**Background**

Cafés and restaurant kitchens prepare food on one surface and keep its ingredients in another room. They need a three-door refrigerated prep counter: a solid worktop with chilled storage below it, within reach of the cook. It is a middle-priced product, and cost matters in every piece. We plan 2,000 a year.

**Goals**

- Keep food at +2 to +8 °C in a 32 °C kitchen.
- Hold at least 350 litres gross.
- Take one full-size Gastronorm shelf (GN 1/1, 530 x 325 mm, EN 631) behind each door, at a choice of heights. Each slides right out while the other doors are shut.
- Carry 20 kg on each shelf, pushed home or partly drawn out.
- Carry 1,000 N on any 100 x 100 mm of the worktop.
- Let one hand open a door.
- Let the user clean the refrigeration unit's air inlet without moving the counter.

**Constraints**

- It stands in a 1,500 mm space between kitchen units that are 700 mm deep, with tops at 880 mm. The floor may fall by 5 mm across it.
- A 50 mm service gap runs behind the line for cords and pipes.
- There is no drain connection for water that forms in daily running. The floor has gullies for wash water.
- Supply is 230 V, 50 Hz, through an earthed European plug. Several units share a circuit, so running input stays below 250 W.
- The refrigerant's warming potential is below 150.
- Mass is at most 140 kg, for two fitters with a trolley.
- Surfaces near food withstand daily wet cleaning.
- The maker is a sheet-metal shop that builds commercial kitchen cabinets. It has no presses for drawing large panels, and the volume pays only for small moulds.

---

**What the space and the pans fix**

The neighbours fix a 700 mm depth and an 880 mm top. A GN shelf is 530 deep, so doors, rear wall and air paths share the other 170 mm. Three 325 mm shelves side by side, with posts between them, fill most of the width.

The main loads are 200 N on a shelf, 1,000 N on a small patch of worktop, and the heat that leaks in at 32 °C.

**Where the refrigeration unit goes**

A bought condensing unit of suitable output is 290 wide, 380 deep and 220 high. Beside the chamber, with a 35 mm wall, it would make a 1,365 mm cabinet 1,690 mm long, and the space is 1,500. So it lies underneath.

The height then divides into 38 for the top, 505 for the chamber, 48 for its floor, 263 for the machine bay and 21 under the base. The chamber is 1295 x 595 x 505 mm, or 389 litres gross.

The condenser faces a slotted front panel, and warm air leaves at the rear into the service gap. A shield with a foam seal keeps most of that air from coming back to the inlet. Two screws release the panel, and the condenser can then be brushed through the shield's window.

**Cooling without losing pan space**

A finned cooler on the rear wall is the obvious layout. But the shelf ends 43 mm before that wall, and the fin pack alone is 62 mm deep. Two smaller coolers fit behind the 100 mm mullions, where no pan can stand. A fan above each moves air through the fins, and cold air leaves low at the rear of the cover.

About 3.4 m² of wall with 36 mm of foam leaks 3.4 x 0.024 / 0.036 x 29 K = 66 W. The fans add 10 W, and edges and gaskets bring the estimate to about 95 W. The coolers should take up about 200 W at -10 °C, which leaves room for pull-down and door openings.

The refrigerant is R600a. It is flammable, so the inside fans are sparkless and potted, and the pipe joints are brazed. The switch and relays in the bay can spark, so a leak test must show that gas doesn't gather round them.

The chamber stays above freezing, so a timed rest of the compressor melts the frost without a heater. The water runs to a 3-litre pan in the bay. Hot gas from the compressor passes under the pan and dries it.

**A stiff cabinet from thin sheet**

Skins are mostly 0.76 mm, with polyurethane foam bonded between them. There is about 7 m² of skin, so doubling its thickness would add 7 x 0.76 x 7.9 = 42 kg and break the mass limit.

Stainless 304 is used where food or hands reach, and galvanised steel for the back, underside and base. The worktop is 0.91 mm over 36 mm of foam. PVC profiles separate the front faces from the cold liner. The sheet under the worktop does reach from the chamber to the outer rim, so rows of slots over the walls' foam hinder the heat along it.

**Doors that seal without a latch**

A latch needs a handle and a second movement. A magnetic gasket seals all round and lets go when the door is pulled. Magnets don't hold on 304, so the mullion, sill and beam faces are ferritic 430, and strips of 430 are bonded to the side posts.

The pull is a folded lip along the top of the door, with 23 mm behind it for fingers. The 70 mm worktop overhang covers the doors, whose fronts stand at 53.

At 90° the gasket's relaxed lips stand 161.9 mm from the middle of the bay and the shelf's edge is at 162.5, so they would rub. The doors therefore open further: the middle one to 144°, the outer ones to 212° where nothing stands beside them. With the counter centred in its space, 67 mm is free at each side, and an outer door reaches 120° without touching the neighbour.

**Shelves that move without tools**

Fixed ledges would be cheaper but give one height. Slotted uprights give seven. Each runner is a folded 0.91 mm channel, 18 high, with a hook at each end that drops 5 mm behind its slot. The hook's neck, 6.4 high, joins the side of the runner's end flange. On top of the flange it would have a root only 2 mm wide, and 20 kg on a half-drawn shelf would bring that to 100 / 1.8 + 100 x 1.45 / 0.61 = about 290 MPa, above the 210 MPa proof stress of 304. To come off, it must be lifted and moved 11 mm inward, and a shelf in place leaves only about 3 mm.

The shelves are welded, coated steel wire. An inner cross bar of 6.35 mm takes a quarter of the load: 50 N x 312 / 8 / 25 mm³ = 78 MPa. Half drawn out, the frame's sides alone would reach 100 N x 267² / (2 x 530) / 25 mm³ = about 270 MPa, above the 235 of S235. The wires' share must be worked out before release, and the sides thickened if it is too small.

**Processes at 2,000 a year**

- Sheet parts are laser cut and folded, mostly with inside radii of one thickness. The vent panel and rear guard repeat one slot many times, so they are turret punched.
- Foam is poured in fixtures, except in the mullions, which take moulded foam blocks. The sheet that closes the worktop from below has a capped filling hole.
- Gaskets, retainers and thermal breaks are each extruded to one section and cut to length. The frames are mitred.
- Moulds are kept to small parts: bushes, drip trays, the floor drain and the terminal cover. The larger evaporation pan is vacuum formed.
- Copper tube is bent, with sockets 8 mm deep for brazing.

The condensing unit, fans, controller, switch, accumulator, feet, electrical fittings and fasteners are bought.

**Order of assembly**

1. Join the shell, lower the liner in and foam the body.
2. Fit mullions, drip trays and beam, then lower the coolers in through the open top. Fit the uprights.
3. Build the base with feet, unit, pan bed, pipes and shield. Rivet it under the body, then braze, charge and lag the circuit.
4. Fit the fans, seal the pipe openings and fit the rear guard.
5. Foam the worktop, bed it in sealant and rivet it down. Fit the cooler covers.
6. Hook in runners and slide in shelves. Lift each door onto its upper pin and screw the lower bracket beneath it.
7. Put in the pan and close the front panel.

**Check against the brief**

- **Space:** met. The counter is 1,365 wide and 700 deep. The cord bush stands 5 mm into the service gap.
- **Height and floor:** met. The top is at 875, and the feet unscrew 12 mm with full thread, enough for 880 and a 5 mm fall.
- **Volume:** met, 389 litres gross.
- **GN shelves:** met, at seven heights. There is 337 mm between uprights and 328 between runner webs. With only its own door open, at 120°, a shelf clears the gasket's lips, which then stand 164.4 mm from the bay's middle.
- **Shelf load:** to be tested. Drawn out 275 mm, a shelf with 20 kg puts 100 N on each front hook. It bears 9.6 mm inward of the hook, and the flange's foot steadies the runner 7.2 mm below, so the hook is also pulled inward with 100 x 9.6 / 7.2 = 133 N. Its neck then reaches 133 / 5.8 + (133 x 3.2 + 100 x 0.46) / 6.2 = about 99 MPa, against a proof stress of 210, and half of that at home. Before release, shelves must be tried with 20 kg at home, half drawn out and further, because a hook, ledge or upright that gives way drops a loaded shelf.
- **Worktop load:** to be tested. 1,000 N on the patch is 0.1 MPa, and the foam should bear about 0.25.
- **Temperature:** to be tested. The estimate is 200 W of cooling against 95 W of load.
- **One-handed opening:** to be tested with production gaskets.
- **Inlet cleaning:** met, from the front.
- **Daily water:** no connection is needed. The drying rate is to be tested.
- **Input:** met by the ratings, 140 + 10 + 3 W, or about 155 W. The parts are for 230 V, with an earthed CEE 7/7 plug; they must be ordered for 50 Hz.
- **Refrigerant:** met; R600a is far below 150.
- **Mass:** estimated at 109 kg, to be weighed.
- **Wet cleaning:** met, except for the shelves, by stainless and plastic surfaces and a floor drain. Its pipe empties under the counter towards the gullies. The shelves are painted mild steel and slide on steel ledges, so their coating is to be tested for wear and rust.
- **Cost:** not costed.

Some weaknesses stay open, and the buyer has yet to be asked about them. The top 40 mm of each door has only 13 mm of foam behind the pull. The frame has no heater, so mullion faces may mist above about 50 % humidity at 25 °C; for damper kitchens one must be added. The doors don't close themselves, and their hinges have no stops or adjustment. The right door can't swing past the middle one while that stands wider than about 113°: with the pivots 465 mm apart and the middle door's front 19 mm off its pivot, 465 x cos 23° - 19 = 409 mm is then left for the 406 mm that the right door sweeps.

design.py (build123d, millimetres) builds the pieces and their assembly, and ends with product, the parts list, where each made piece names the folder of its shop programs. Its other words: bodies: what moves as one, the first standing still; joins: how the copies of a body hold; joints: a tree, each at 0 in the pose drawn; after: joints that move first; stops: copies that meet at the end of a range; cables: drawn only; order: each copy with the way it comes from, and how far; show: about six seconds of the product at work; comes_out: pulls right out; carries: the load of its use; yearly: how many are made in a year; spec: the ratings, loads, sizes and flows of such a product. Part 1 of 3:

FILE: design.py
"""Three-door refrigerated counter: foamed stainless cabinet, two finned coolers, condensing unit underneath."""
import math

from build123d import *

# Sheet gauges; inside bend radii are one thickness unless given
SKIN, SHEET, PLATE, STRAP, BLOCK = 0.76, 0.91, 1.52, 4.76, 6.35
# Thin sheet is riveted; what comes off for service has M4 screws in rivet nuts, and stands on their heads
RIVET_HOLE, CLEAR, NUT_HOLE, NUT_HEAD = 3.3, 4.5, 6, 1

# Cabinet: x from its middle, y from the face that the gaskets seal on, z from the floor
WIDTH, DEPTH, HEIGHT = 1365, 700, 875
TOP_H, OVERHANG = 38, 70
RIM = HEIGHT - TOP_H
HALF = 682
BACK = DEPTH - OVERHANG - SHEET
BOTTOM = 21
DECK = BOTTOM + PLATE
INNER, REAR, FLOOR, COVE = 647.5, 595, 332, 12  # the chamber
RAIL = 47  # sill and beam
HEAD, SILL = RIM - RAIL, FLOOR - RAIL
UNDER = SILL - SKIN
OPEN_W, OPEN_H = 365, HEAD - FLOOR
MULLION_W, MULLION_D = 100, 66
BAY = OPEN_W + MULLION_W
BAYS, MULLIONS = (-BAY, 0, BAY), (-BAY / 2, BAY / 2)
BEAM_D = MULLION_D - SKIN
LIP, LEG, LAP = 1.5, 10, 22  # thermal break: its wall, the face's leg in its fork, where the liner starts
POST = INNER + LIP
HEM = 20  # lapped flanges
TOP_RIVET_X, TOP_RIVET_Y, TOP_RIVET_DROP = [x + dx for x in BAYS for dx in (-120, 120)], BEAM_D + 11, 9
ANGLE_W, ANGLE_L, ANGLE_Y, ANGLE_RIVET_IN, ANGLE_PITCH = 22, 476, 335, 13, 150  # hold the top's ends down
POUR, COLD_SLOT, COLD_PITCH, COLD_OUT = (0, -57), (90, 3), 100, 17  # the top's filling hole
BEAM_RIVET_Z, MULLION_RIVET_X, MULLION_RIVET_Y, MULLION_RIVET_UP = (14, 32), 39, MULLION_D + 12, 12
DRAIN_Y, DRAIN_D, DRAIN_WALL, SPIGOT_L = 350, 15.875, 1.5, 15
DRAIN_END, WASTE_END = 90, 14  # the coolers' drains end over the pan, the floor's under the base

# Doors
DOOR_W, DOOR_H = 416, 523.5
DOOR_FRONT, DOOR_NECK, DOOR_REAR = -53, -28, -14.5
NECK_H, SHOULDER_H, PULL_H, RETURN = 40, 62, 18, 10
GASKET_W, GASKET_T, GASKET_IN, SQUEEZE = 26, 13, 5, 1.6
DOOR_SHEET, REBATE = -DOOR_REAR - GASKET_T, 19  # the liner lies in the retainer's rebate
FRAME_W, FRAME_H = DOOR_W - 2 * GASKET_IN, DOOR_H - 2 * GASKET_IN
MAGNET_W, MAGNET_T, MAGNET_SKIN = 10, 3, 0.6
PIVOT_X, PIVOT_Y = DOOR_W / 2 - 10.5, -34
PIN_D, PIN_L, COLLAR_AF, COLLAR_H, STUD_D, STUD_L, STUD_SINK = 8, 12, 11, 12, 5, 13, 6
BUSH_D, BUSH_L, BUSH_FLANGE, BUSH_T, BUSH_BEAD, BUSH_CATCH = 11, 13, 15, 2, 2.4, 0.2
DOOR_Z = UNDER + COLLAR_H + BUSH_T
BRACKET_W, MIDDLE_BRACKET_W, BRACKET_X = 29, 36, 665.5
BRACKET_H, BRACKET_DROP = 33, 24  # the holes stay clear of the bend
HINGE_PITCH, HINGE_Y, TAPPING_L = 15, 10, 60
HANDS, ANGLES = (-1, 1, 1), (122, 119, 0)

UPRIGHT_OUT, UPRIGHT_Y, UPRIGHT_D, UPRIGHT_TOP, CARRIER_D = 14, 3, 30, 783, 47
FRONT_FOOT, REAR_FOOT, REAR_D = 370, 355, 70
SLOT_W, SLOT_H, SLOT_Y = 10, 12, (16, 536)
SLOT_Z = [393 + 54 * k for k in range(6)] + [750]  # from the top slot, a shelf's stop passes 2 under the beam
RIVET_OUT, RIVET_MID, RIVET_PITCH = 6.5, 557, 90
REAR_RIVET_OUT, REAR_RIVET_Z = 27, (500, 661)
RUNNER_H, RUNNER_LEDGE, RUNNER_OFF = 18, 12, 3.5  # 306 between the ledges, for GN 1/1 pans to EN 631
HOOK_UP, HOOK_DROP, HOOK_REACH, HOOK_PLAY = 9, 5, 11, 0.75  # so low that the hook's whole neck joins the end flange
RUNNER_Z = SLOT_Z[4] - SLOT_H / 2 - HOOK_UP
SHELF_W, SHELF_D, SHELF_Y = 325, 530, 22  # GN 1/1 to EN 631
FRAME_D, BAR_D, WIRE_D, WIRES, WIRE_PITCH, BARS = 6.35, 6.35, 4, 12, 25, 3
BAR_L, WIRE_L = SHELF_W - 2 * FRAME_D, SHELF_D - 2
STOP_W, STOP_H, STOP_D, SINK = 300, 43, 5, 0.04  # wires sink in where they are welded
SHELF_Z = RUNNER_Z + SHEET + FRAME_D / 2

# Coolers, one behind each mullion, z from the chamber's floor
COVER_Y, COVER_END, COVER_H, COVER_SCREW_Y, COVER_SCREW_Z = 50, 185, 348, 58, (176, 340)
COVER_W = MULLION_W + 2 * NUT_HEAD
TUBE_D, TUBE_WALL, LACE_D, ELBOW_D, ELBOW_WALL = 7.938, 0.8, 8.1, 6.35, 0.5  # hairpins are laced through holes of LACE_D, and expanded to it
LINK_D, LINE_D, LINE_WALL, SOCKET = 7.938, 9.525, 0.7, 8
ROW_PITCH, COLUMN_PITCH, ROWS, COIL_Z = 26, 48, 8, 178
FIN_W, FIN_H, FIN_T, FIN_PITCH, FINS = 94, 224, 0.3, 3.1, 21  # 0.8 m2 each: at +3 C, the pair takes up about 210 W at -10 C
PLATE_Y, FIN_Y, COIL_END, BAFFLE_Z = 99, 100.5, 164, 292
MOUTH = PLATE_Y - 12  # the hairpins' ends stand clear of the aluminium, and face the torch
COOLER_FIX_X, COIL_RIVET_UP, DECK_RIVET_UP, PIPE_Y, TAIL_END = 30, 14, 18, 110, 215
FAN_Y, FAN_S, FAN_T, FAN_P, FAN_BORE, FAN_HUB, FAN_FLANGE, GRILLE_WIRE = 136, 92, 38, 82.5, 88, 48, 4, 1.6
TRAY_Y, TRAY_W, TRAY_D, TRAY_H, TRAY_WALL, RAMP_Y, RAMP, OUTLET_Y = 125, 100, 117, 16, 1.5, 92, 15, 160
BUNG_W, BUNG_D, FAN_LEAD, PROBE_LEAD, LEAD_X = 68, 16, 5.4, 3, 7
WIRE_HOLE, PROBE_HOLE, WIRE_X, WIRE_Y = 12, 8, 12, 79
CAPILLARY_D, CAPILLARY_WALL, PIPES_BACK, LAG, TIE_X = 2, 0.6, 545, 9, 150

# Vent panel
PANEL_HALF, PANEL_H, PANEL_D = 646, 262, 32
VENT_L, VENT_W, VENT_STEP, VENT_PITCH, VENT_Z = 38, 6, 11, 73, 56
VENT_COLUMNS = [*range(-8, -4), *range(9)]
CAP_X, CAP_Z, CAP_HOLE = 634.5, 11, 12  # caps over the panel's screws
TAB_X, TAB_W, TAB_H, PEG_D = 480, 40, 8, 4  # unscrewed, it stays on two pegs, upright by its tabs
NOTCH_W, NOTCH_H = MIDDLE_BRACKET_W + 4, 9
FASCIA_X, FASCIA_W, FASCIA_TOP, FASCIA_SIDE, FASCIA_SAG, FASCIA_T = -182, 252, 48, 62, 25, 0.5
CONTROL_Z, CONTROLLER_X, SWITCH_X = 150, -204, -131
CONTROLLER_CUT, SWITCH_CUT = (71, 29), (22.2, 30.2)  # standard cut-outs: 32 x 74 controller, 2-pole rocker switch
HOOD_X, HOOD_W, HOOD_H, HOOD_D, HOOD_WALL, HOOD_EAR, LOOM_X, LOOM_Z = -180, 140, 60, 76, 2, 9, -155, 104  # cover of the terminals

# Machine bay
UNIT_X, UNIT_Y, UNIT_W, UNIT_D, UNIT_H, UNIT_HOLES = -475, 300, 290, 380, 220, (260, 320)
STUB_X, SUCTION_Z, LIQUID_Z, GAS_Z, POT_Y = 132, 140, 80, 100, 57
FOOT_X, FOOT_Y, GUSSET_L, GUSSET_H, GUSSET_GAP = 615, (90, 550), 46, 90, 18
BASE_RIVET_X, BASE_RIVET_Y = 638, (145, 320, 495)
SHIELD_X, SHIELD_SCREW_X, SHIELD_SCREW_Y = -322, (-560, -380), UNIT_Y - UNIT_D / 2 - 11
WINDOW_W, WINDOW_H, SEAL_W, SEAL_T = 198, 192, 20, 10
GUARD_FOOT, GUARD_SCREW_X, GUARD_SCREW_Z = 48, 671, (57, 265)
GUARD_SLOT, GUARD_PITCH, GUARD_COUNT, GUARD_Z = (38, 8), (18, 47), (68, 4), 168
PAN_W, PAN_D, PAN_H, PAN_Y, PAN_T, PAN_DRAFT = 530, 220, 30, 195, 1.5, 15
BED_W, BED_D, BED_H, BED_RIVET_X, BED_PEG = 526, 236, 24, (-240, 0, 240), (200, 109)
LOOP_X, LOOP_Y = 240, [175 + 36 * k for k in range(4)]
BOX_Y, BOX_W, BOX_D, BOX_H, BOX_WALL, BOX_SCREW_X, POLES, POLE_PITCH = 500, 90, 70, 35, 1.5, 34, 5, 8
CORD_Z, FUSE_X, EARTH, PANEL_EARTH, EARTH_D, RING_T = 38, -70, (70, 440), (-60, 16), 4, 0.75
CLIP_HOLE, CLIP_DROP, TRUNK_X, TRUNK_Y, BRANCH_X, BRANCH_Y = 6.5, 7, -100, (440, 290, 140), (140, -20), 135

SIDES = (-1, 1)
LOW, HIGH = (Align.CENTER, Align.CENTER, Align.MIN), (Align.CENTER, Align.CENTER, Align.MAX)
AIM = {"+z": Rot(0, 0, 0), "-z": Rot(180, 0, 0), "+y": Rot(-90, 0, 0), "-y": Rot(90, 0, 0), "+x": Rot(0, 90, 0), "-x": Rot(0, -90, 0)}


# ---- Features, which work on the piece being built

def prism(plane, start, end, sketch, mode=Mode.ADD):
    """A sketch on XY, YZ or XZ, extruded between two places on the third axis."""
    sign = sum(plane.z_dir)
    extrude(plane.offset(sign * start) * sketch, end - start, dir=plane.z_dir * sign, mode=mode)


def fold(plane, start, end, corners, t, r=None):
    """Bent sheet. The corners trace one of its faces, and the metal lies to their left."""
    face, r = [Vector(c) for c in corners], r or t
    normals = [Vector(0, 0, 1).cross(b - a).normalized() for a, b in zip(face, face[1:])]
    pairs = list(zip(normals[:1] + normals, normals + normals[-1:]))
    other = [c + (m + n) * t / (1 + m.dot(n)) for c, (m, n) in zip(face, pairs)]
    outside = [m.cross(n).Z > 0 for m, n in pairs[1:-1]]
    with BuildSketch() as section:
        with BuildLine():
            FilletPolyline(*face, radius=[r + t if out else r for out in outside])
            FilletPolyline(*other, radius=[r if out else r + t for out in outside])
            Line(face[0], other[0])
            Line(face[-1], other[-1])
        make_face()
    prism(plane, start, end, section.sketch)


def slab(xs, ys, zs, mode=Mode.ADD):
    """A block between two values on each axis."""
    with Locations(tuple((a + b) / 2 for a, b in (xs, ys, zs))):
        Box(*[abs(b - a) for a, b in (xs, ys, zs)], mode=mode)


def pierce(axis, d, points, depth=8):
    """Round holes along an axis, through the sheet at each point."""
    with Locations(*[Pos(point) * AIM["+" + axis] for point in points]):
        Cylinder(d / 2, depth, mode=Mode.SUBTRACT)


def turned(*corners):
    """A half section (radius, z) revolved about z."""
    with BuildPart() as piece:
        with BuildSketch(Plane.XZ):
            Polygon(*corners, align=None)
        revolve(axis=Axis.Z)
    return piece.part


def tube(path, d, wall=0):
    """Wire, or tube of that wall, along a path."""
    with BuildPart() as piece:
        with BuildSketch(Plane(path @ 0, z_dir=path % 0)):
            Circle(d / 2)
            if wall:
                Circle(d / 2 - wall, mode=Mode.SUBTRACT)
        sweep(path=path)
    return piece.part


def route(r, *corners):
    with BuildLine() as path:
        FilletPolyline(*corners, radius=r)
    return path.wire()


def other_hand(piece):
    return piece.mirror(Plane.YZ)


def span(half):
    return -half, half


# ---- Worktop; origin under its middle, on the cabinet's front face

def make_worktop():
    front, rear, x = -OVERHANG, DEPTH - OVERHANG, WIDTH / 2
    with BuildPart() as top:  # the corners are TIG welded and ground
        fold(Plane.YZ, *span(x - 2 * SHEET), [(rear, -2 * TOP_RIVET_DROP), (rear, TOP_H), (front, TOP_H), (front, 0)], SHEET)
        fold(Plane.XZ, front + 2 * SHEET, rear - 2 * SHEET, [(x, 0), (x, TOP_H), (-x, TOP_H), (-x, 0)], SHEET)
        for y in (front, rear - SHEET):
            slab(span(x), (y, y + SHEET), (0, TOP_H - 2 * SHEET))
        pierce("y", RIVET_HOLE, [(x, rear, -TOP_RIVET_DROP) for x in BAYS])
    return top.part


def make_ceiling():
    front, x = SHEET - OVERHANG, WIDTH / 2 - SHEET
    with BuildPart() as ceiling:
        fold(Plane.YZ, *span(x - 2 * SKIN), [(front, HEM), (front, 0), (BACK, 0), (BACK, HEM)], SKIN)
        fold(Plane.XZ, front + 2 * SKIN, BACK - 2 * SKIN, [(-x, HEM), (-x, 0), (x, 0), (x, HEM)], SKIN)
        pierce("z", STUD_D + 0.5, [(x + hand * PIVOT_X, PIVOT_Y, 0) for x, hand in zip(BAYS, HANDS)])
        pierce("z", RIVET_HOLE, [(x, TOP_RIVET_Y, 0) for x in TOP_RIVET_X])
        pierce("z", RIVET_HOLE, [(s * (INNER - ANGLE_RIVET_IN), ANGLE_Y + k * ANGLE_PITCH, 0) for s in SIDES for k in (-1, 0, 1)])
        pierce("z", CAP_HOLE, [(*POUR, 0)])
        with BuildSketch():  # over the walls' foam, so that the cold doesn't reach the rim; taped over from inside for foaming
            with Locations((0, 2 * COLD_OUT), (0, REAR + COLD_OUT)), GridLocations(COLD_PITCH, 0, 13, 1):
                SlotOverall(*COLD_SLOT)
            with Locations((0, ANGLE_Y)), GridLocations(2 * (INNER + COLD_OUT), COLD_PITCH, 2, 5):
                SlotOverall(*COLD_SLOT, rotation=90)
        extrude(amount=SKIN, mode=Mode.SUBTRACT)
    return ceiling.part


def make_top_core():  # rigid polyurethane, as all cores
    with BuildPart() as core:
        slab(span(WIDTH / 2 - SHEET - SKIN), (SHEET + SKIN - OVERHANG, BACK - SKIN), (SKIN, TOP_H - SHEET))
    return core.part


# ---- Shell

def make_right_side():
    post = POST - HALF
    with BuildPart() as side:
        fold(Plane.XY, 0, RIM - BOTTOM, [(post, LEG), (post, SKIN), (0, SKIN), (0, BACK - SKIN), (-HEM, BACK - SKIN)], SKIN)
        pierce("y", STUD_D + 0.5, [(BRACKET_X - HALF + s * HINGE_PITCH / 2, 0, UNDER - BRACKET_DROP - BOTTOM) for s in SIDES])
        pierce("y", NUT_HOLE, [(GUARD_SCREW_X - HALF, BACK, z - BOTTOM) for z in GUARD_SCREW_Z])
    return side.part


def make_left_side():
    return other_hand(make_right_side())


def make_magnet_strip():  # ferritic, for the gaskets to hold on the sides
    with BuildPart() as strip:
        slab(span((HALF - POST) / 2 - 2 * SKIN), (0, SKIN), (0, RIM - SILL))
    return strip.part


def make_back():  # back and underside in one
    with BuildPart() as back:
        fold(Plane.YZ, *span(POST), [(3, 0), (BACK, 0), (BACK, RIM - UNDER)], SKIN)
        slab(span(HALF - 2), (BACK - SKIN, BACK), (2 * SKIN, RIM - UNDER))
        pierce("y", RIVET_HOLE, [(x, BACK, RIM - UNDER - TOP_RIVET_DROP) for x in BAYS])
        pierce("z", CLIP_HOLE, [(TRUNK_X, y, 0) for y in TRUNK_Y] + [(x, BRANCH_Y, 0) for x in BRANCH_X])
        pierce("z", EARTH_D, [(*EARTH, 0)])
        pierce("z", STUD_D + 0.5, [(PIVOT_X + s * HINGE_PITCH / 2, HINGE_Y, 0) for s in SIDES])
        for s in SIDES:
            slab((s * TAB_X - TAB_W / 2 - 1, s * TAB_X + TAB_W / 2 + 1), (PANEL_D - 0.5, PANEL_D + 1.5), span(1), Mode.SUBTRACT)
        floor_holes(-1, 1)
    return back.part


def floor_holes(low, high):
    """Three drains, and a bung for each cooler's pipes."""
    with BuildSketch() as holes:
        with Locations((0, DRAIN_Y), *[(x, OUTLET_Y) for x in MULLIONS]):
            Circle(8)
        with Locations(*[(x, PIPE_Y) for x in MULLIONS]):
            SlotOverall(BUNG_W, BUNG_D)
    prism(Plane.XY, low, high, holes.sketch, Mode.SUBTRACT)


def make_right_bay_wall():
    high, rear = UNDER - DECK, BACK - 2 * SKIN - SHEET
    with BuildPart() as wall:
        fold(Plane.XY, 2 * SHEET, high - 2 * SHEET, [(0, 2), (0, rear), (HALF - POST - 3, rear)], SHEET)
        fold(Plane.XZ, BASE_RIVET_Y[0] - HEM, BASE_RIVET_Y[-1] + HEM, [(-HEM, 0), (0, 0), (0, high), (-HEM, high)], SHEET)
        pierce("z", RIVET_HOLE, [(BASE_RIVET_X - POST, y, 0) for y in BASE_RIVET_Y])
        pierce("y", NUT_HOLE, [(GUARD_SCREW_X - POST, rear, z - DECK) for z in GUARD_SCREW_Z])
    return wall.part


def make_left_bay_wall():
    return other_hand(make_right_bay_wall())


def make_gusset():  # a pair stands over each foot, and leads its load into the wall
    with BuildPart() as gusset:
        fold(Plane.XY, *span(GUSSET_H / 2), [(-GUSSET_L, 0), (0, 0), (0, HEM)], PLATE)
    return gusset.part


def make_face_rail():  # the sill's face, and turned over, the beam's
    with BuildPart() as rail:
        fold(Plane.YZ, *span(POST), [(LEG, RAIL - LIP), (0, RAIL - LIP), (0, 0), (LAP, 0)], SKIN)
        pierce("z", STUD_D + 0.5, [(PIVOT_X + s * HINGE_PITCH / 2, HINGE_Y, 0) for s in SIDES])
    return rail.part


BREAK = [(0, 0), (LIP, 0), (LIP, LEG + 0.5), (LIP + 0.9, LEG + 0.5), (LIP + 0.9, 3), (2 * LIP + 0.9, 3), (2 * LIP + 0.9, LEG + 2), (LIP, LEG + 2),
         (LIP, LAP - LIP), (LIP + SKIN, LAP - LIP), (LIP + SKIN, LAP + LEG), (SKIN, LAP + LEG), (SKIN, LAP), (0, LAP)]


def make_upright_break(length=OPEN_H):  # a fork for the face, a rebate for the liner
    with BuildPart() as profile:
        with BuildSketch():
            Polygon(*BREAK, align=None)
        extrude(amount=length)
    return profile.part


def make_long_break():
    return make_upright_break(2 * INNER)


def make_body_core():
    with BuildPart() as core:
        slab(span(HALF - SKIN), (2 * SKIN, BACK - SKIN), (DECK - FLOOR, RIM - FLOOR))
        slab(span(INNER + SKIN), (0, REAR + SKIN), (-SKIN, RIM), Mode.SUBTRACT)
        fillet(core.edges().filter_by(Axis.X).filter_by_position(Axis.Y, REAR, REAR + 1).sort_by(Axis.Z)[0], COVE + SKIN)
        slab(span(POST), (0, BACK), (-FLOOR, -RAIL), Mode.SUBTRACT)
        floor_holes(-RAIL, 0)
    return core.part


# ---- Chamber; origins on its floor

def make_liner():
    top = RIM - FLOOR - SKIN
    with BuildPart() as liner:
        fold(Plane.YZ, *span(INNER + SKIN), [(REAR, top - SKIN), (REAR, 0), (LAP, 0)], SKIN, COVE)
        fold(Plane.YZ, *span(INNER - SKIN), [(REAR - HEM, top), (REAR, top), (REAR, top - HEM)], SKIN)  # the top is bedded on this flange
        pierce("y", RIVET_HOLE, [(x + s * (OPEN_W / 2 - REAR_RIVET_OUT), REAR, z - FLOOR) for x in BAYS for s in SIDES for z in REAR_RIVET_Z])
        pierce("z", RIVET_HOLE, [(x + s * MULLION_RIVET_X, MULLION_RIVET_Y, 0) for x in MULLIONS for s in SIDES])
        floor_holes(-1, 1)
    return liner.part


def make_liner_end():
    with BuildPart() as end:
        slab(span(SKIN / 2), (LAP, REAR), (0, RIM - FLOOR))
        fillet(end.edges().filter_by(Axis.X).group_by(Axis.Y)[-1].sort_by(Axis.Z)[0], COVE)
        pierce("x", RIVET_HOLE, [(0, TOP_RIVET_Y, OPEN_H + z) for z in BEAM_RIVET_Z])
    return end.part


def make_top_angle():  # spot welded to the liner's end; origin on its upper outer edge
    with BuildPart() as angle:
        fold(Plane.XZ, *span(ANGLE_L / 2), [(0, -HEM), (0, 0), (-ANGLE_W, 0)], SHEET)
        pierce("z", RIVET_HOLE, [(-ANGLE_RIVET_IN, k * ANGLE_PITCH, 0) for k in (-1, 0, 1)])
    return angle.part


def make_beam():
    with BuildPart() as beam:
        fold(Plane.YZ, *span(INNER - 2 * SKIN), [(LAP, 0), (BEAM_D, 0), (BEAM_D, RAIL - SKIN), (BEAM_D + HEM, RAIL - SKIN)], SKIN)
        fold(Plane.XY, 4, RAIL - 4, [(-INNER, BEAM_D + HEM), (-INNER, BEAM_D - SKIN), (INNER, BEAM_D - SKIN), (INNER, BEAM_D + HEM)], SKIN)
        pierce("x", RIVET_HOLE, [(s * INNER, TOP_RIVET_Y, z) for s in SIDES for z in BEAM_RIVET_Z])
        pierce("z", RIVET_HOLE, [(x, TOP_RIVET_Y, RAIL) for x in TOP_RIVET_X])
        pierce("y", RIVET_HOLE, [(x + s * HEM, BEAM_D, MULLION_RIVET_UP) for x in MULLIONS for s in SIDES])
    return beam.part


def make_beam_core():
    with BuildPart() as core:
        slab(span(INNER - 2 * SKIN), (SKIN, BEAM_D - SKIN), (SKIN, RAIL))
    return core.part


def make_mullion_face():
    x = MULLION_W / 2 - LIP
    with BuildPart() as face:
        fold(Plane.XY, 0, OPEN_H, [(-x, LEG), (-x, 0), (x, 0), (x, LEG)], SKIN)
    return face.part

def make_mullion():  # stands on the floor, sealed all round with silicone
    x = MULLION_W / 2
    with BuildPart() as mullion:
        fold(Plane.XY, 0, OPEN_H, [(x, LAP), (x, MULLION_D), (-x, MULLION_D), (-x, LAP)], SKIN)
        slab(span(HEM + 10), (BEAM_D, MULLION_D), (OPEN_H, OPEN_H + MULLION_RIVET_UP + 9))  # laps the beam
        for foot in (-MULLION_RIVET_X, MULLION_RIVET_X):
            slab((foot - 8, foot + 8), (BEAM_D, MULLION_D), (0, 3 * SKIN), Mode.SUBTRACT)
            fold(Plane.YZ, foot - 7, foot + 7, [(BEAM_D, HEM), (BEAM_D, 0), (MULLION_RIVET_Y + 8, 0)], SKIN)
        pierce("z", RIVET_HOLE, [(s * MULLION_RIVET_X, MULLION_RIVET_Y, 0) for s in SIDES])
        pierce("y", RIVET_HOLE, [(s * HEM, MULLION_D, OPEN_H + MULLION_RIVET_UP) for s in SIDES])
        pierce("y", RIVET_HOLE, [(s * COOLER_FIX_X, MULLION_D, z) for s in SIDES for z in (BAFFLE_Z + COIL_RIVET_UP, COVER_H + DECK_RIVET_UP)])
        pierce("x", NUT_HOLE, [(s * x, COVER_SCREW_Y, z) for s in SIDES for z in COVER_SCREW_Z], 3)
    return mullion.part


def make_mullion_core():  # a moulded block, notched for the rivets and nuts
    with BuildPart() as core:
        slab(span(MULLION_W / 2 - 4), (SKIN, BEAM_D), (0, OPEN_H))
        for s in SIDES:
            slab((s * (COOLER_FIX_X - 6), s * MULLION_W), (COVER_SCREW_Y - 6, BEAM_D), (COVER_SCREW_Z[0] - LEG, COVER_H + DECK_RIVET_UP + LEG), Mode.SUBTRACT)
    return core.part


# ---- Shelving; uprights have their origin on the side of the opening, at their foot

def make_carrier():  # welded to the side of the opening, takes the front upright's rivets
    y = UPRIGHT_Y + SHEET
    with BuildPart() as carrier:
        fold(Plane.XY, *span(RIVET_PITCH + 12), [(2.5 - UPRIGHT_OUT, y), (0, y), (0, CARRIER_D)], SHEET)
        pierce("y", RIVET_HOLE, [(-RIVET_OUT, y, k * RIVET_PITCH) for k in (-1, 0, 1)])
    return carrier.part


def shelf_slots(y, foot):
    with Locations(*[(-UPRIGHT_OUT, y, z - foot) for z in SLOT_Z]):
        Box(4, SLOT_W, SLOT_H, mode=Mode.SUBTRACT)


def make_right_front_upright():
    with BuildPart() as upright:
        fold(Plane.XY, 0, UPRIGHT_TOP - FRONT_FOOT, [(-UPRIGHT_OUT, UPRIGHT_D), (-UPRIGHT_OUT, UPRIGHT_Y), (-1.5, UPRIGHT_Y)], SHEET)
        fillet(upright.edges().filter_by(Axis.Y).group_by(Axis.X)[-1], 8)
        shelf_slots(SLOT_Y[0], FRONT_FOOT)
        pierce("y", RIVET_HOLE, [(-RIVET_OUT, UPRIGHT_Y, RIVET_MID + k * RIVET_PITCH - FRONT_FOOT) for k in (-1, 0, 1)])
    return upright.part


def make_left_front_upright():
    return other_hand(make_right_front_upright())


def make_right_rear_upright():
    web, front = SHEET - UPRIGHT_OUT, SHEET - REAR_D
    with BuildPart() as upright:
        fold(Plane.XY, 0, UPRIGHT_TOP - REAR_FOOT, [(-3, front), (web, front), (web, 0), (-REAR_RIVET_OUT - 11, 0)], SHEET)
        fillet(upright.edges().filter_by(Axis.Y).group_by(Axis.X)[0], 8)
        shelf_slots(SLOT_Y[1] - REAR, REAR_FOOT)
        pierce("y", RIVET_HOLE, [(-REAR_RIVET_OUT, 0, z - REAR_FOOT) for z in REAR_RIVET_Z])
    return upright.part


def make_left_rear_upright():
    return other_hand(make_right_rear_upright())


def make_runner():  # the right-hand one. Its hooks drop in behind the slots, and reach further than a shelf lets it move
    end, stop = (SLOT_Y[1] - SLOT_Y[0] + SLOT_W) / 2 - HOOK_PLAY, SHELF_Y + SHELF_D - sum(SLOT_Y) / 2 + SHEET
    web, throat, neck = -RUNNER_OFF, SHEET + 0.4, SLOT_H - HOOK_DROP - 0.6
    with BuildPart() as runner:
        fold(Plane.XZ, *span(end - 2 * SHEET), [(web - RUNNER_LEDGE, 0), (web, 0), (web, RUNNER_H), (web - 9, RUNNER_H)], SHEET)
        fold(Plane.XY, 2 * SHEET, RUNNER_H - 2 * SHEET, [(0, end), (web - SHEET, end), (web - SHEET, -end), (0, -end)], SHEET)
        fold(Plane.YZ, web - RUNNER_LEDGE, web - 3 * SHEET, [(0, 0), (stop, 0), (stop, 12)], SHEET)  # stops the shelf at the rear
        with BuildSketch(mode=Mode.PRIVATE) as hook, Locations((0, HOOK_UP)):
            Polygon((-2, 0), (throat, 0), (throat, 1.5 - HOOK_DROP), (throat + 1.5, -HOOK_DROP), (HOOK_REACH, -HOOK_DROP), (HOOK_REACH, neck), (-2, neck), align=None)
        for y in (-end, end - SHEET):
            prism(Plane.XZ, y, y + SHEET, hook.sketch)
    return runner.part


def make_left_runner():
    return other_hand(make_runner())


def shelf_frame_path():  # butt welded in the middle of the rear side
    x, y = (SHELF_W - FRAME_D) / 2, (SHELF_D - FRAME_D) / 2
    return route(10, (0.1, y), (x, y), (x, -y), (-x, -y), (-x, y), (-0.1, y))


def make_shelf_frame():
    return tube(shelf_frame_path(), FRAME_D)


def make_shelf_bar():
    return tube(Wire(Edge.make_line((-BAR_L / 2, 0), (BAR_L / 2, 0))), BAR_D)


def make_shelf_wire():
    return tube(Wire(Edge.make_line((0, -WIRE_L / 2), (0, WIRE_L / 2))), WIRE_D)


def shelf_stop_path():
    x = STOP_W / 2 - STOP_D
    return route(10, (-x, 0, 0), (-x, 0, STOP_H), (x, 0, STOP_H), (x, 0, 0))


def make_shelf_stop():
    return tube(shelf_stop_path(), STOP_D)


# ---- Doors; origin under the middle of the door, y as when it is shut

def make_right_door_skin():
    x, top, shoulder = DOOR_W / 2, DOOR_H - PLATE, DOOR_H - SHOULDER_H
    with BuildPart() as skin:  # the seams along the bottom and beside the neck are TIG welded and ground
        fold(Plane.YZ, *span(x - 2 * SKIN), [(DOOR_REAR - 2 * PLATE, top), (DOOR_NECK, top), (DOOR_NECK, DOOR_H - NECK_H), (DOOR_FRONT, shoulder),
                                             (DOOR_FRONT, 0), (-GASKET_T, 0)], SKIN)
        fold(Plane.XY, 2 * SKIN, shoulder - 1, [(-x, DOOR_NECK), (-x, DOOR_FRONT), (x, DOOR_FRONT), (x, DOOR_NECK)], SKIN)
        with BuildSketch(mode=Mode.PRIVATE) as edge:
            front, rear = DOOR_FRONT + 2 * SKIN, DOOR_REAR - 2 * SKIN
            Polygon((front, 2 * SKIN), (rear, 2 * SKIN), (rear, top - PLATE), (rear - PLATE, top), (DOOR_NECK, top), (DOOR_NECK, DOOR_H - NECK_H),
                    (front, shoulder + 1), align=None)
        for s in SIDES:
            prism(Plane.YZ, s * (x - SKIN / 2) - SKIN / 2, s * (x - SKIN / 2) + SKIN / 2, edge.sketch)
            fold(Plane.XY, 2 * SKIN, DOOR_H - RETURN - 0.5, [(s * x, DOOR_NECK), (s * x, DOOR_REAR), (s * (x - RETURN), DOOR_REAR)][::s], SKIN)
        pierce("z", BUSH_D + 1, [(PIVOT_X, PIVOT_Y, 0)])
    return skin.part


def make_left_door_skin():
    return other_hand(make_right_door_skin())


def make_right_pull():
    with BuildPart() as pull:
        fold(Plane.YZ, *span(DOOR_W / 2), [(DOOR_REAR, -RETURN), (DOOR_REAR, 0), (DOOR_FRONT, 0), (DOOR_FRONT, -PULL_H)], PLATE)
        fillet(pull.edges().filter_by(Axis.Y).group_by(Axis.Z)[0], 6)
        pierce("z", BUSH_D, [(PIVOT_X, PIVOT_Y, 0)])
    return pull.part


def make_left_pull():
    return other_hand(make_right_pull())


def make_door_plate():  # inside the door, over its lower bush; origin on the pivot
    side = DOOR_W / 2 - SKIN - PIVOT_X
    with BuildPart() as plate:
        slab((side - 60, side), (DOOR_FRONT + 2 * SKIN - PIVOT_Y, 12), span(PLATE / 2))
        pierce("z", BUSH_D, [(0, 0, 0)])
    return plate.part


def make_door_liner():
    with BuildPart() as liner:
        with BuildSketch():
            RectangleRounded(FRAME_W - 2 * REBATE - 0.6, FRAME_H - 2 * REBATE - 0.6, 2)
        extrude(amount=DOOR_SHEET)
    return liner.part


def make_door_core():
    top = DOOR_H - PLATE - SKIN
    with BuildPart() as core:
        with BuildSketch(Plane.YZ):
            Polygon((DOOR_FRONT + SKIN, SKIN), (DOOR_REAR, SKIN), (DOOR_REAR, top), (DOOR_NECK + SKIN, top), (DOOR_NECK + SKIN, DOOR_H - NECK_H - 0.3),
                    (DOOR_FRONT + SKIN, DOOR_H - SHOULDER_H - 0.3), align=None)
        extrude(amount=DOOR_W / 2 - SKIN, both=True)
    return core.part


# The gasket's section as extruded: x inward from its edge, y = 0 the cabinet's face. One half of it: lip, magnet pocket, bellows, foot, dart.
# The magnet draws its pocket onto the face and presses the lips flat, while the bellows follow the door
GASKET_HALF = [(13, 0), (7.1, 0), (1, SQUEEZE), (1, SQUEEZE - 0.4), (7.1, -0.8), (7.1, -3.8), (0, -3.8), (0, -6), (9, -8.3), (0, -10.6), (0, -GASKET_T),
               (10.7, -GASKET_T), (10.7, DOOR_REAR), (10, DOOR_REAR), (10, -15.5), (13, -18.5)]
GASKET_AIR = [(0.8, -4.6), (0.8, -5.4), (10, -7.7), (10, -8.9), (0.8, -11.2), (0.8, -12)]
GASKET = GASKET_HALF + [(GASKET_W - x, y) for x, y in GASKET_HALF[-2:0:-1]]
GASKET_VOIDS = [GASKET_AIR + [(GASKET_W - x, y) for x, y in GASKET_AIR[::-1]], [(12, -13.2), (14, -13.2), (14, -15.8), (13, -16.8), (12, -15.8)],
                [(7.9, -MAGNET_SKIN), (7.9, -3.8), (18.1, -3.8), (18.1, -MAGNET_SKIN)]]
# The retainer's section, in the same frame: a flange on the skin, a channel for the dart, a rebate for the liner
RETAINER = [(SKIN - GASKET_IN, -GASKET_T), (11, -GASKET_T), (11, DOOR_REAR), (8.5, DOOR_REAR), (8.5, -19), (17.5, -19), (17.5, DOOR_REAR), (15, DOOR_REAR),
            (15, -GASKET_T), (REBATE, -GASKET_T), (REBATE, DOOR_REAR), (27, DOOR_REAR), (27, -16), (REBATE, -16), (REBATE, -20.5), (7, -20.5), (7, DOOR_REAR),
            (SKIN - GASKET_IN, DOOR_REAR)]


def mitred(length, outline, voids=()):
    """One side of a frame."""
    with BuildPart() as side:
        with BuildSketch():
            Polygon(*outline, align=None)
            for void in voids:
                Polygon(*void, align=None, mode=Mode.SUBTRACT)
        extrude(amount=length, both=True)
        for s in SIDES:
            split(bisect_by=Plane((0, 0, s * length / 2), z_dir=(-1, 0, -s)))
    return side.part


def make_long_gasket():
    return mitred(FRAME_H, GASKET, GASKET_VOIDS)


def make_short_gasket():
    return mitred(FRAME_W, GASKET, GASKET_VOIDS)


def make_long_retainer():
    return mitred(FRAME_H, RETAINER)


def make_short_retainer():
    return mitred(FRAME_W, RETAINER)


def make_magnet(side):  # mitred, and just short of the gasket's ends, so that the hot blade meets only these
    (a, b), back = [(GASKET_W + s * MAGNET_W) / 2 for s in SIDES], -MAGNET_SKIN - MAGNET_T
    return mitred(side - 0.5, [(a, back), (b, back), (b, -MAGNET_SKIN), (a, -MAGNET_SKIN)])


def make_hinge_pin():  # the hexagon is the door's spacer
    with BuildPart() as pin:
        add(turned((0, -STUD_L), (STUD_D / 2 - 0.5, -STUD_L), (STUD_D / 2, 0.5 - STUD_L), (STUD_D / 2, 0), (PIN_D / 2, 0),
                   (PIN_D / 2, COLLAR_H + PIN_L - 1), (PIN_D / 2 - 1, COLLAR_H + PIN_L), (0, COLLAR_H + PIN_L)))
        with BuildSketch():
            RegularPolygon(COLLAR_AF / 2, 6, major_radius=False)
        extrude(amount=COLLAR_H)
    return pin.part


def make_bush():  # closed against the foam; its bead snaps behind the sheet
    r, bore = BUSH_D / 2, PIN_D / 2 + 0.2
    return turned((bore + 0.1, -BUSH_T), (BUSH_FLANGE / 2, -BUSH_T), (BUSH_FLANGE / 2, 0), (r, 0), (r, BUSH_BEAD), (r + BUSH_CATCH, BUSH_BEAD),
                  (r + BUSH_CATCH, BUSH_BEAD + 0.4), (r - 0.1, BUSH_BEAD + 3), (r - 0.2, BUSH_L), (0, BUSH_L), (0, BUSH_L - 1.5), (bore - 0.03, BUSH_L - 1.5))


def make_right_bracket():  # origin on the post, level with its top
    with BuildPart() as bracket:
        fold(Plane.YZ, *span(BRACKET_W / 2), [(0, -BRACKET_H), (0, 0), (PIVOT_Y - 11, 0)], STRAP, 6)
        fillet(bracket.edges().filter_by(Axis.Z).group_by(Axis.Y)[0], 10)
        fillet(bracket.edges().filter_by(Axis.Y).group_by(Axis.Z)[0], 3)
        pierce("z", STUD_D + 0.2, [(BAY + PIVOT_X - BRACKET_X, PIVOT_Y - SKIN, 0)], 2 * STRAP)
        pierce("y", STUD_D + 0.5, [(s * HINGE_PITCH / 2, 0, -BRACKET_DROP) for s in SIDES], 2 * STRAP)
    return bracket.part


def make_left_bracket():
    return other_hand(make_right_bracket())


def make_middle_bracket():
    with BuildPart() as bracket:
        slab(span(MIDDLE_BRACKET_W / 2), (PIVOT_Y - 11, HINGE_Y + 16), (-STRAP, 0))
        fillet(bracket.edges().filter_by(Axis.Z), 10)
        pierce("z", STUD_D + 0.2, [(0, PIVOT_Y, 0)], 2 * STRAP)
        pierce("z", STUD_D + 0.5, [(s * HINGE_PITCH / 2, HINGE_Y, 0) for s in SIDES], 2 * STRAP)
    return bracket.part


def make_tapping_plate(tapped=True):  # foamed in behind each hinge, M5; origin between its holes
    with BuildPart() as plate:
        with BuildSketch(), Locations((0, TAPPING_L / 2 - 8)):
            RectangleRounded(BRACKET_W, TAPPING_L, 3)
        extrude(amount=BLOCK)
        if tapped:
            with Locations(AIM["-z"]), GridLocations(HINGE_PITCH, 0, 2, 1):
                CounterSinkHole(STUD_D / 2, STUD_SINK / 2, counter_sink_angle=90)
    return plate.part


# ---- Coolers; origins on the chamber's floor, in the middle of the mullion's face

def make_cover_side():
    with BuildPart() as side:
        slab(span(SKIN / 2), (COVER_Y, COVER_END - 2 * SKIN), (0, COVER_H))
        pierce("x", CLEAR, [(0, COVER_SCREW_Y, z) for z in COVER_SCREW_Z])
    return side.part


def make_cover_back():
    x = COVER_W / 2
    with BuildPart() as cover:
        fold(Plane.XY, 0, COVER_H, [(x, COVER_END - HEM), (x, COVER_END), (-x, COVER_END), (-x, COVER_END - HEM)], SKIN)
        with BuildSketch(Plane.XZ.offset(-COVER_END)):  # cold air leaves at the rear
            with Locations((0, 60)), GridLocations(12, 0, 7, 1):
                SlotOverall(76, 8, rotation=90)
        extrude(amount=SKIN, mode=Mode.SUBTRACT)
    return cover.part


def make_fan_deck():  # stays on the mullion; the cover slides out from under it
    with BuildPart() as deck:
        fold(Plane.YZ, *span(COVER_W / 2 + SKIN), [(MULLION_D, DECK_RIVET_UP + 8), (MULLION_D, 0), (COVER_END + 0.5, 0)], SHEET)
        pierce("z", FAN_BORE, [(0, FAN_Y, 0)])
        pierce("z", CLEAR, [(a * FAN_P / 2, FAN_Y + b * FAN_P / 2, 0) for a in SIDES for b in SIDES])
        pierce("z", PROBE_HOLE, [(0, WIRE_Y, 0)])
        pierce("z", EARTH_D, [(-COOLER_FIX_X, WIRE_Y, 0)])
        pierce("y", RIVET_HOLE, [(s * COOLER_FIX_X, MULLION_D, DECK_RIVET_UP) for s in SIDES])
    return deck.part


TUBES = [(s * COLUMN_PITCH / 2, (k - (ROWS - 1) / 2) * ROW_PITCH) for s in SIDES for k in range(ROWS)]  # x, and z from the coil's middle


def make_fin_pack():  # each fin's side flanges, and its collars round the tubes, reach the next fin
    with BuildPart() as pack:
        Box(FIN_W, FIN_H, (FINS - 1) * FIN_PITCH + FIN_T, align=LOW)
        with Locations(*[(0, 0, k * FIN_PITCH + FIN_T) for k in range(FINS - 1)]):
            Box(FIN_W - 2 * FIN_T, FIN_H, FIN_PITCH - FIN_T, align=LOW, mode=Mode.SUBTRACT)
        with Locations(*TUBES):
            Cylinder(LACE_D / 2 + FIN_T, (FINS - 1) * FIN_PITCH, align=LOW)
        pierce("z", LACE_D, [(x, y, 0) for x, y in TUBES], 2 * FINS * FIN_PITCH)
    return pack.part


def coil_plate(y, *baffle):
    """A plate round the tubes, as narrow as the fins, under a baffle that fills the cover."""
    top = BAFFLE_Z - COIL_Z
    fold(Plane.YZ, *span(TRAY_W / 2), [*[(u, top + v) for u, v in baffle], (y, top), (y, top - LEG)], SHEET)
    slab(span(FIN_W / 2), (y, y + SHEET), (-FIN_H / 2, top - LEG))
    pierce("y", LACE_D, [(x, y, z) for x, z in TUBES])


def make_front_coil_plate():  # hangs the coil on the mullion, and keeps the air in the fins
    top = BAFFLE_Z - COIL_Z
    with BuildPart() as plate:
        coil_plate(PLATE_Y, (MULLION_D, COIL_RIVET_UP + 8), (MULLION_D, 0))
        pierce("y", RIVET_HOLE, [(s * COOLER_FIX_X, MULLION_D, top + COIL_RIVET_UP) for s in SIDES])
        pierce("z", WIRE_HOLE, [(s * WIRE_X, WIRE_Y, top) for s in SIDES])
    return plate.part


def make_rear_coil_plate():
    with BuildPart() as plate:
        coil_plate(COIL_END, (COVER_END - 1, 0))
    return plate.part


def u_path(leg):
    r = ROW_PITCH / 2
    with BuildLine() as path:
        Line((-r, 0), (-r, leg))
        ThreePointArc((-r, leg), (0, leg + r), (r, leg))
        Line((r, leg), (r, 0))
    return path.wire()


HAIRPIN_LEG = COIL_END + 1 - MOUTH


def hairpin_path():
    return u_path(HAIRPIN_LEG)


def make_hairpin(expanded=True):  # expanded, its legs grip the collars, and their bore takes the bends
    bore = math.sqrt(LACE_D ** 2 - 4 * TUBE_WALL * (TUBE_D - TUBE_WALL))
    with BuildPart() as hairpin:
        add(tube(hairpin_path(), TUBE_D, TUBE_WALL))
        if expanded:
            with Locations(*[Pos(s * ROW_PITCH / 2, 0, 0) * AIM["+y"] for s in SIDES]):
                Cylinder(LACE_D / 2, HAIRPIN_LEG, align=LOW)
                Cylinder(bore / 2, HAIRPIN_LEG, align=LOW, mode=Mode.SUBTRACT)
    return hairpin.part


def return_bend_path():
    return u_path(SOCKET + 1)


def make_return_bend():
    return tube(return_bend_path(), ELBOW_D, ELBOW_WALL)


def cross_bend_path():  # from one column to the other, at the top
    x, y = COLUMN_PITCH / 2, SOCKET + 1 + ROW_PITCH / 2
    return route(ROW_PITCH / 2, (-x, 0), (-x, y), (x, y), (x, 0))


def make_cross_bend():
    return tube(cross_bend_path(), ELBOW_D, ELBOW_WALL)


def tail_path():  # turns back under the fins, and goes down inside the drip tray
    r, leg, y = ROW_PITCH / 2, SOCKET + 1, PIPE_Y - MOUTH - SOCKET
    with BuildLine(Plane.YZ) as path:
        Line((0, 0), (-leg, 0))
        ThreePointArc((-leg, 0), (-leg - r, -r), (-leg, -2 * r))
        FilletPolyline((-leg, -2 * r), (y, -2 * r), (y, TAIL_END - FLOOR - COIL_Z - TUBES[0][1]), radius=r)
    return path.wire()


def make_tail():
    return tube(tail_path(), ELBOW_D, ELBOW_WALL)


def upstand(y, wall=0, mode=Mode.ADD):
    """The bore of the drip tray's collar round the tails, or with a wall, its outside."""
    with BuildSketch(Plane.XY.offset(TRAY_H), mode=Mode.PRIVATE) as mouth, Locations((0, y)):
        SlotOverall(BUNG_W + 2 * wall, BUNG_D + 2 * wall)
    extrude(mouth.sketch, amount=-TRAY_H, taper=-1 if wall else 1, mode=mode)


def make_bung():  # sealant, filled in last round the tails and both sheathed leads, up to the top of the tray's collar
    with BuildPart() as bung:
        with BuildSketch():
            SlotOverall(BUNG_W, BUNG_D)
        extrude(amount=UNDER - FLOOR)
        upstand(0)
        for x, d in ((-COLUMN_PITCH / 2, ELBOW_D), (-LEAD_X, PROBE_LEAD), (LEAD_X, FAN_LEAD), (COLUMN_PITCH / 2, ELBOW_D)):
            pierce("z", d, [(x, 0, 0)], 4 * RAIL)
    return bung.part


def spigot(top):
    """Goes into a drain pipe; its bore runs up to top."""
    r = DRAIN_D / 2 - DRAIN_WALL - 0.05
    add(turned((0, -SPIGOT_L), (r - 0.15, -SPIGOT_L), (r, 0), (0, 0)))
    add(turned((0, -SPIGOT_L), (r - 1.8, -SPIGOT_L), (r - 1.6, top), (0, top)), mode=Mode.SUBTRACT)

def tray_form(inset):
    """The tray's outside, or so far inside it; its front is a ramp over the mullion's feet."""
    ramp = Plane((0, RAMP_Y - OUTLET_Y, 0)).rotated((-RAMP, 0, 0))
    with BuildPart() as form:
        with BuildSketch(Plane.XY.offset(TRAY_H)), Locations((0, TRAY_Y - OUTLET_Y)):
            RectangleRounded(TRAY_W - 2 * inset, TRAY_D - 2 * inset, 6 - inset)
        extrude(amount=inset - TRAY_H, taper=2)
        split(bisect_by=ramp.offset(inset))
        fillet([edge for face in form.faces() if face.normal_at().Z < -0.9 for edge in face.edges()], TRAY_WALL + 1 - inset)
    return form.part


def make_drip_tray():  # lies under all of the cold copper; origin on its outlet
    with BuildPart() as tray:
        add(tray_form(0))
        add(tray_form(TRAY_WALL), mode=Mode.SUBTRACT)
        upstand(PIPE_Y - OUTLET_Y, 1.2)
        upstand(PIPE_Y - OUTLET_Y, mode=Mode.SUBTRACT)
        spigot(TRAY_WALL)
    return tray.part


def make_floor_drain():
    with BuildPart() as drain:
        add(turned((0, 0), (15, 0), (15, 1), (12, 1.6), (0, 1.6)))
        with PolarLocations(9, 4, 45):  # water runs in level with the floor
            Box(14, 3, 2, align=LOW, mode=Mode.SUBTRACT)
        spigot(1.6)
    return drain.part


def make_drain_stopper():  # bought; drawn only to wash the chamber out
    return turned((0, -9), (4.4, -9), (5.3, -3), (5.3, 1.6), (6, 1.6), (6, 2.6), (1.5, 2.6), (1.5, 4.5), (2.5, 5), (2.5, 6), (0, 6))


def make_drain_pipe(end=DRAIN_END):
    return tube(Wire(Edge.make_line((0, 0, 0), (0, 0, FLOOR - end))), DRAIN_D, DRAIN_WALL)


def make_waste_pipe():  # takes wash water past the pan and the wiring
    return make_drain_pipe(WASTE_END)


# ---- Refrigerant lines: hot-gas loop, condenser, drier, capillary, left cooler, link, right cooler, accumulator, suction line
# Origins at the tails' ends, midway between the coolers

TAIL_X, LINE_R = BAY / 2 + COLUMN_PITCH / 2, 20
STUB_Y, LINE_BACK = UNIT_Y + UNIT_D / 2 - PIPE_Y - SOCKET, PIPES_BACK - PIPE_Y
CAPILLARY_Z, STUB_Z = DECK + LIQUID_Z - TAIL_END, DECK + SUCTION_Z - TAIL_END
LINE_Z = CAPILLARY_Z + (LINE_D + CAPILLARY_D) / 2  # the capillary is soldered along the suction line's underside for 0.85 m
LINK_Z = LINE_Z + (LINE_D + LINK_D) / 2 + 2 * LAG
RISER_X, EXCHANGE_X = UNIT_X + STUB_X + STUB_Z - LINE_Z, 200
ACCUMULATOR = [(5.6, -77), (5.6, -69), (19, -57), (19, -12), (4, 0), (4, SOCKET)]  # its outside, from the outlet up
OUTLET_Z = ACCUMULATOR[0][1]


def link_path(top=SOCKET):
    x = TAIL_X - COLUMN_PITCH
    return route(LINE_R, (-x, 0, top), (-x, 0, LINK_Z), (x, 0, LINK_Z), (x, 0, top))


def make_link_pipe():
    return tube(link_path(), LINK_D, LINE_WALL)


def suction_path(cold=False):  # it rises to the compressor, so that no liquid runs into it at rest
    x, low = UNIT_X + STUB_X, [(TAIL_X, 0, LINE_Z), (RISER_X, 0, LINE_Z)]
    if cold:
        return route(LINE_R, (TAIL_X, 0, OUTLET_Z), *low, (RISER_X, LINE_BACK - 2 * LINE_R, LINE_Z))
    return route(LINE_R, (TAIL_X, 0, OUTLET_Z + SOCKET), *low, (RISER_X, LINE_BACK, LINE_Z), (x, LINE_BACK, STUB_Z), (x, STUB_Y, STUB_Z))


def make_suction_line():
    return tube(suction_path(), LINE_D, LINE_WALL)


def capillary_path():
    drier, aside, back = UNIT_X - STUB_X, 30, LINE_BACK - LINE_R
    level = [(-TAIL_X, aside), (EXCHANGE_X, aside), (EXCHANGE_X, 0), (RISER_X, 0), (RISER_X, back), (drier, back), (drier, STUB_Y)]
    return route(13, (-TAIL_X, 0, SOCKET + 3), (-TAIL_X, 0, -60), (-TAIL_X, aside, -60), *[(x, y, CAPILLARY_Z) for x, y in level])


def make_capillary():  # bore 0.8, 1.86 m long: passes about 2.5 kg/h
    return tube(capillary_path(), CAPILLARY_D, CAPILLARY_WALL)


PLUG_D, PLUG_BORE, PLUG_HEAD, PLUG_T = 5.25, 2.1, 8, 3


def make_capillary_plug():
    return turned((PLUG_BORE / 2, -PLUG_T), (PLUG_HEAD / 2, -PLUG_T), (PLUG_HEAD / 2, 0), (PLUG_D / 2, 0), (PLUG_D / 2, SOCKET - 0.5), (PLUG_D / 2 - 0.5, SOCKET), (PLUG_BORE / 2, SOCKET))


def hot_gas_path():  # soldered under the pan's bed; origin on the base
    stub, x, z = UNIT_X + UNIT_W / 2 - SOCKET, UNIT_X + UNIT_W / 2 + 18, BED_H - SHEET - ELBOW_D / 2
    inlet, outlet = ([(stub, y, GAS_Z), (x, y, GAS_Z), (x, y, z)] for y in (LOOP_Y[-1], LOOP_Y[0]))
    turns = [(s * LOOP_X, y, z) for s, k in ((1, 3), (-1, 2), (1, 1)) for y in (LOOP_Y[k], LOOP_Y[k - 1])]
    return route(13, *inlet, *turns, *outlet[::-1])


def make_hot_gas_loop():
    return tube(hot_gas_path(), ELBOW_D, ELBOW_WALL)


# Bought: an accumulator, foam tape wound 9 thick on the cold pipes so that they don't sweat, and ties that hang the suction line on the link
LAG_TOP = UNDER - TAIL_END


def make_accumulator():  # holds liquid back round its standpipe; the baffle and the oil hole are left off
    inlet, outlet = ELBOW_D / 2 + 0.05, LINE_D / 2 + 0.05
    return turned((outlet, OUTLET_Z), *ACCUMULATOR, (inlet, SOCKET), (inlet, -0.5), (18.2, -12.4), (18.2, -56.6), (outlet + 0.8, -67.9), (outlet + 0.8, -22), (outlet, -22))


def make_accumulator_lagging():
    inside = [*ACCUMULATOR, (ELBOW_D / 2, SOCKET), (ELBOW_D / 2, LAG_TOP)]
    return turned(*inside, *[(r + LAG, z) for r, z in [inside[-1], *ACCUMULATOR[-2::-1]]])


def make_lagging(path, pipe):
    return tube(path, pipe + 2 * LAG, LAG)


def make_suction_lagging():  # ends where the capillary has warmed the gas
    with BuildPart() as lagging:
        add(make_lagging(suction_path(cold=True), LINE_D))
        slab((EXCHANGE_X - 13, EXCHANGE_X + 2), (0, 2 * LAG), (CAPILLARY_Z - 1.1, CAPILLARY_Z + 1.1), Mode.SUBTRACT)  # the capillary's way out
    return lagging.part


def make_tie():
    wide, high = LINE_D + 2 * LAG, LINE_D + LINK_D + 4 * LAG
    with BuildPart() as tie:
        with BuildSketch(Plane.YZ), Locations((0, (high - wide) / 2)):
            SlotOverall(high + 2.2, wide + 2.2, rotation=90)
            SlotOverall(high, wide, rotation=90, mode=Mode.SUBTRACT)
        extrude(amount=1.8, both=True)
        slab(span(3), span(3), (high - wide / 2 + 0.5, high - wide / 2 + 5))
    return tie.part


# ---- Machine bay

def vents():
    """The middle of each slot, and its angle: groups of four, level and upright in turn."""
    for column in VENT_COLUMNS:
        for row in range(3):
            upright = (column + row) % 2 == (column < 0)
            for k in range(4):
                step = (k - 1.5) * VENT_STEP
                yield column * VENT_PITCH + step * upright, VENT_Z + row * VENT_PITCH + step * (not upright), 90 * upright


def control_cutouts(x, z, play=0, mode=Mode.ADD):
    for at, size in ((CONTROLLER_X, CONTROLLER_CUT), (SWITCH_X, SWITCH_CUT)):
        with Locations((at - x, CONTROL_Z - z)):
            Rectangle(size[0] + play, size[1] + play, mode=mode)


def make_vent_panel():
    x, bend = PANEL_HALF, 2 * SHEET
    with BuildPart() as panel:
        fold(Plane.YZ, *span(x - bend), [(PANEL_D - bend, PANEL_H), (0, PANEL_H), (0, 0), (PANEL_D, 0), (PANEL_D, CAP_Z + 6)], SHEET)
        for s in SIDES:  # side flanges, and tabs that rise into the cabinet
            fold(Plane.XY, bend, PANEL_H - bend, [(s * (x - 4), 0), (s * x, 0), (s * x, 14)][::s], SHEET)
            fold(Plane.YZ, s * TAB_X - TAB_W / 2, s * TAB_X + TAB_W / 2, [(PANEL_D / 2, PANEL_H - SHEET), (PANEL_D, PANEL_H - SHEET), (PANEL_D, PANEL_H + TAB_H)], SHEET)
        slab((PIVOT_X - NOTCH_W / 2, PIVOT_X + NOTCH_W / 2), (0, PANEL_D), (PANEL_H - NOTCH_H, PANEL_H), Mode.SUBTRACT)
        pierce("z", EARTH_D, [(*PANEL_EARTH, 0)])
        pierce("y", CAP_HOLE, [(s * CAP_X, 0, CAP_Z) for s in SIDES])
        pierce("y", CLEAR, [(s * CAP_X, PANEL_D, CAP_Z) for s in SIDES])
        pierce("y", PEG_D + 2, [(s * TAB_X, PANEL_D, CAP_Z) for s in SIDES])
        with BuildSketch(Plane.XZ):
            control_cutouts(0, BOTTOM)
            with Locations(*[Location((u, v), angle) for u, v, angle in vents()]):
                SlotOverall(VENT_L, VENT_W)
        extrude(amount=-SHEET, mode=Mode.SUBTRACT)
    return panel.part
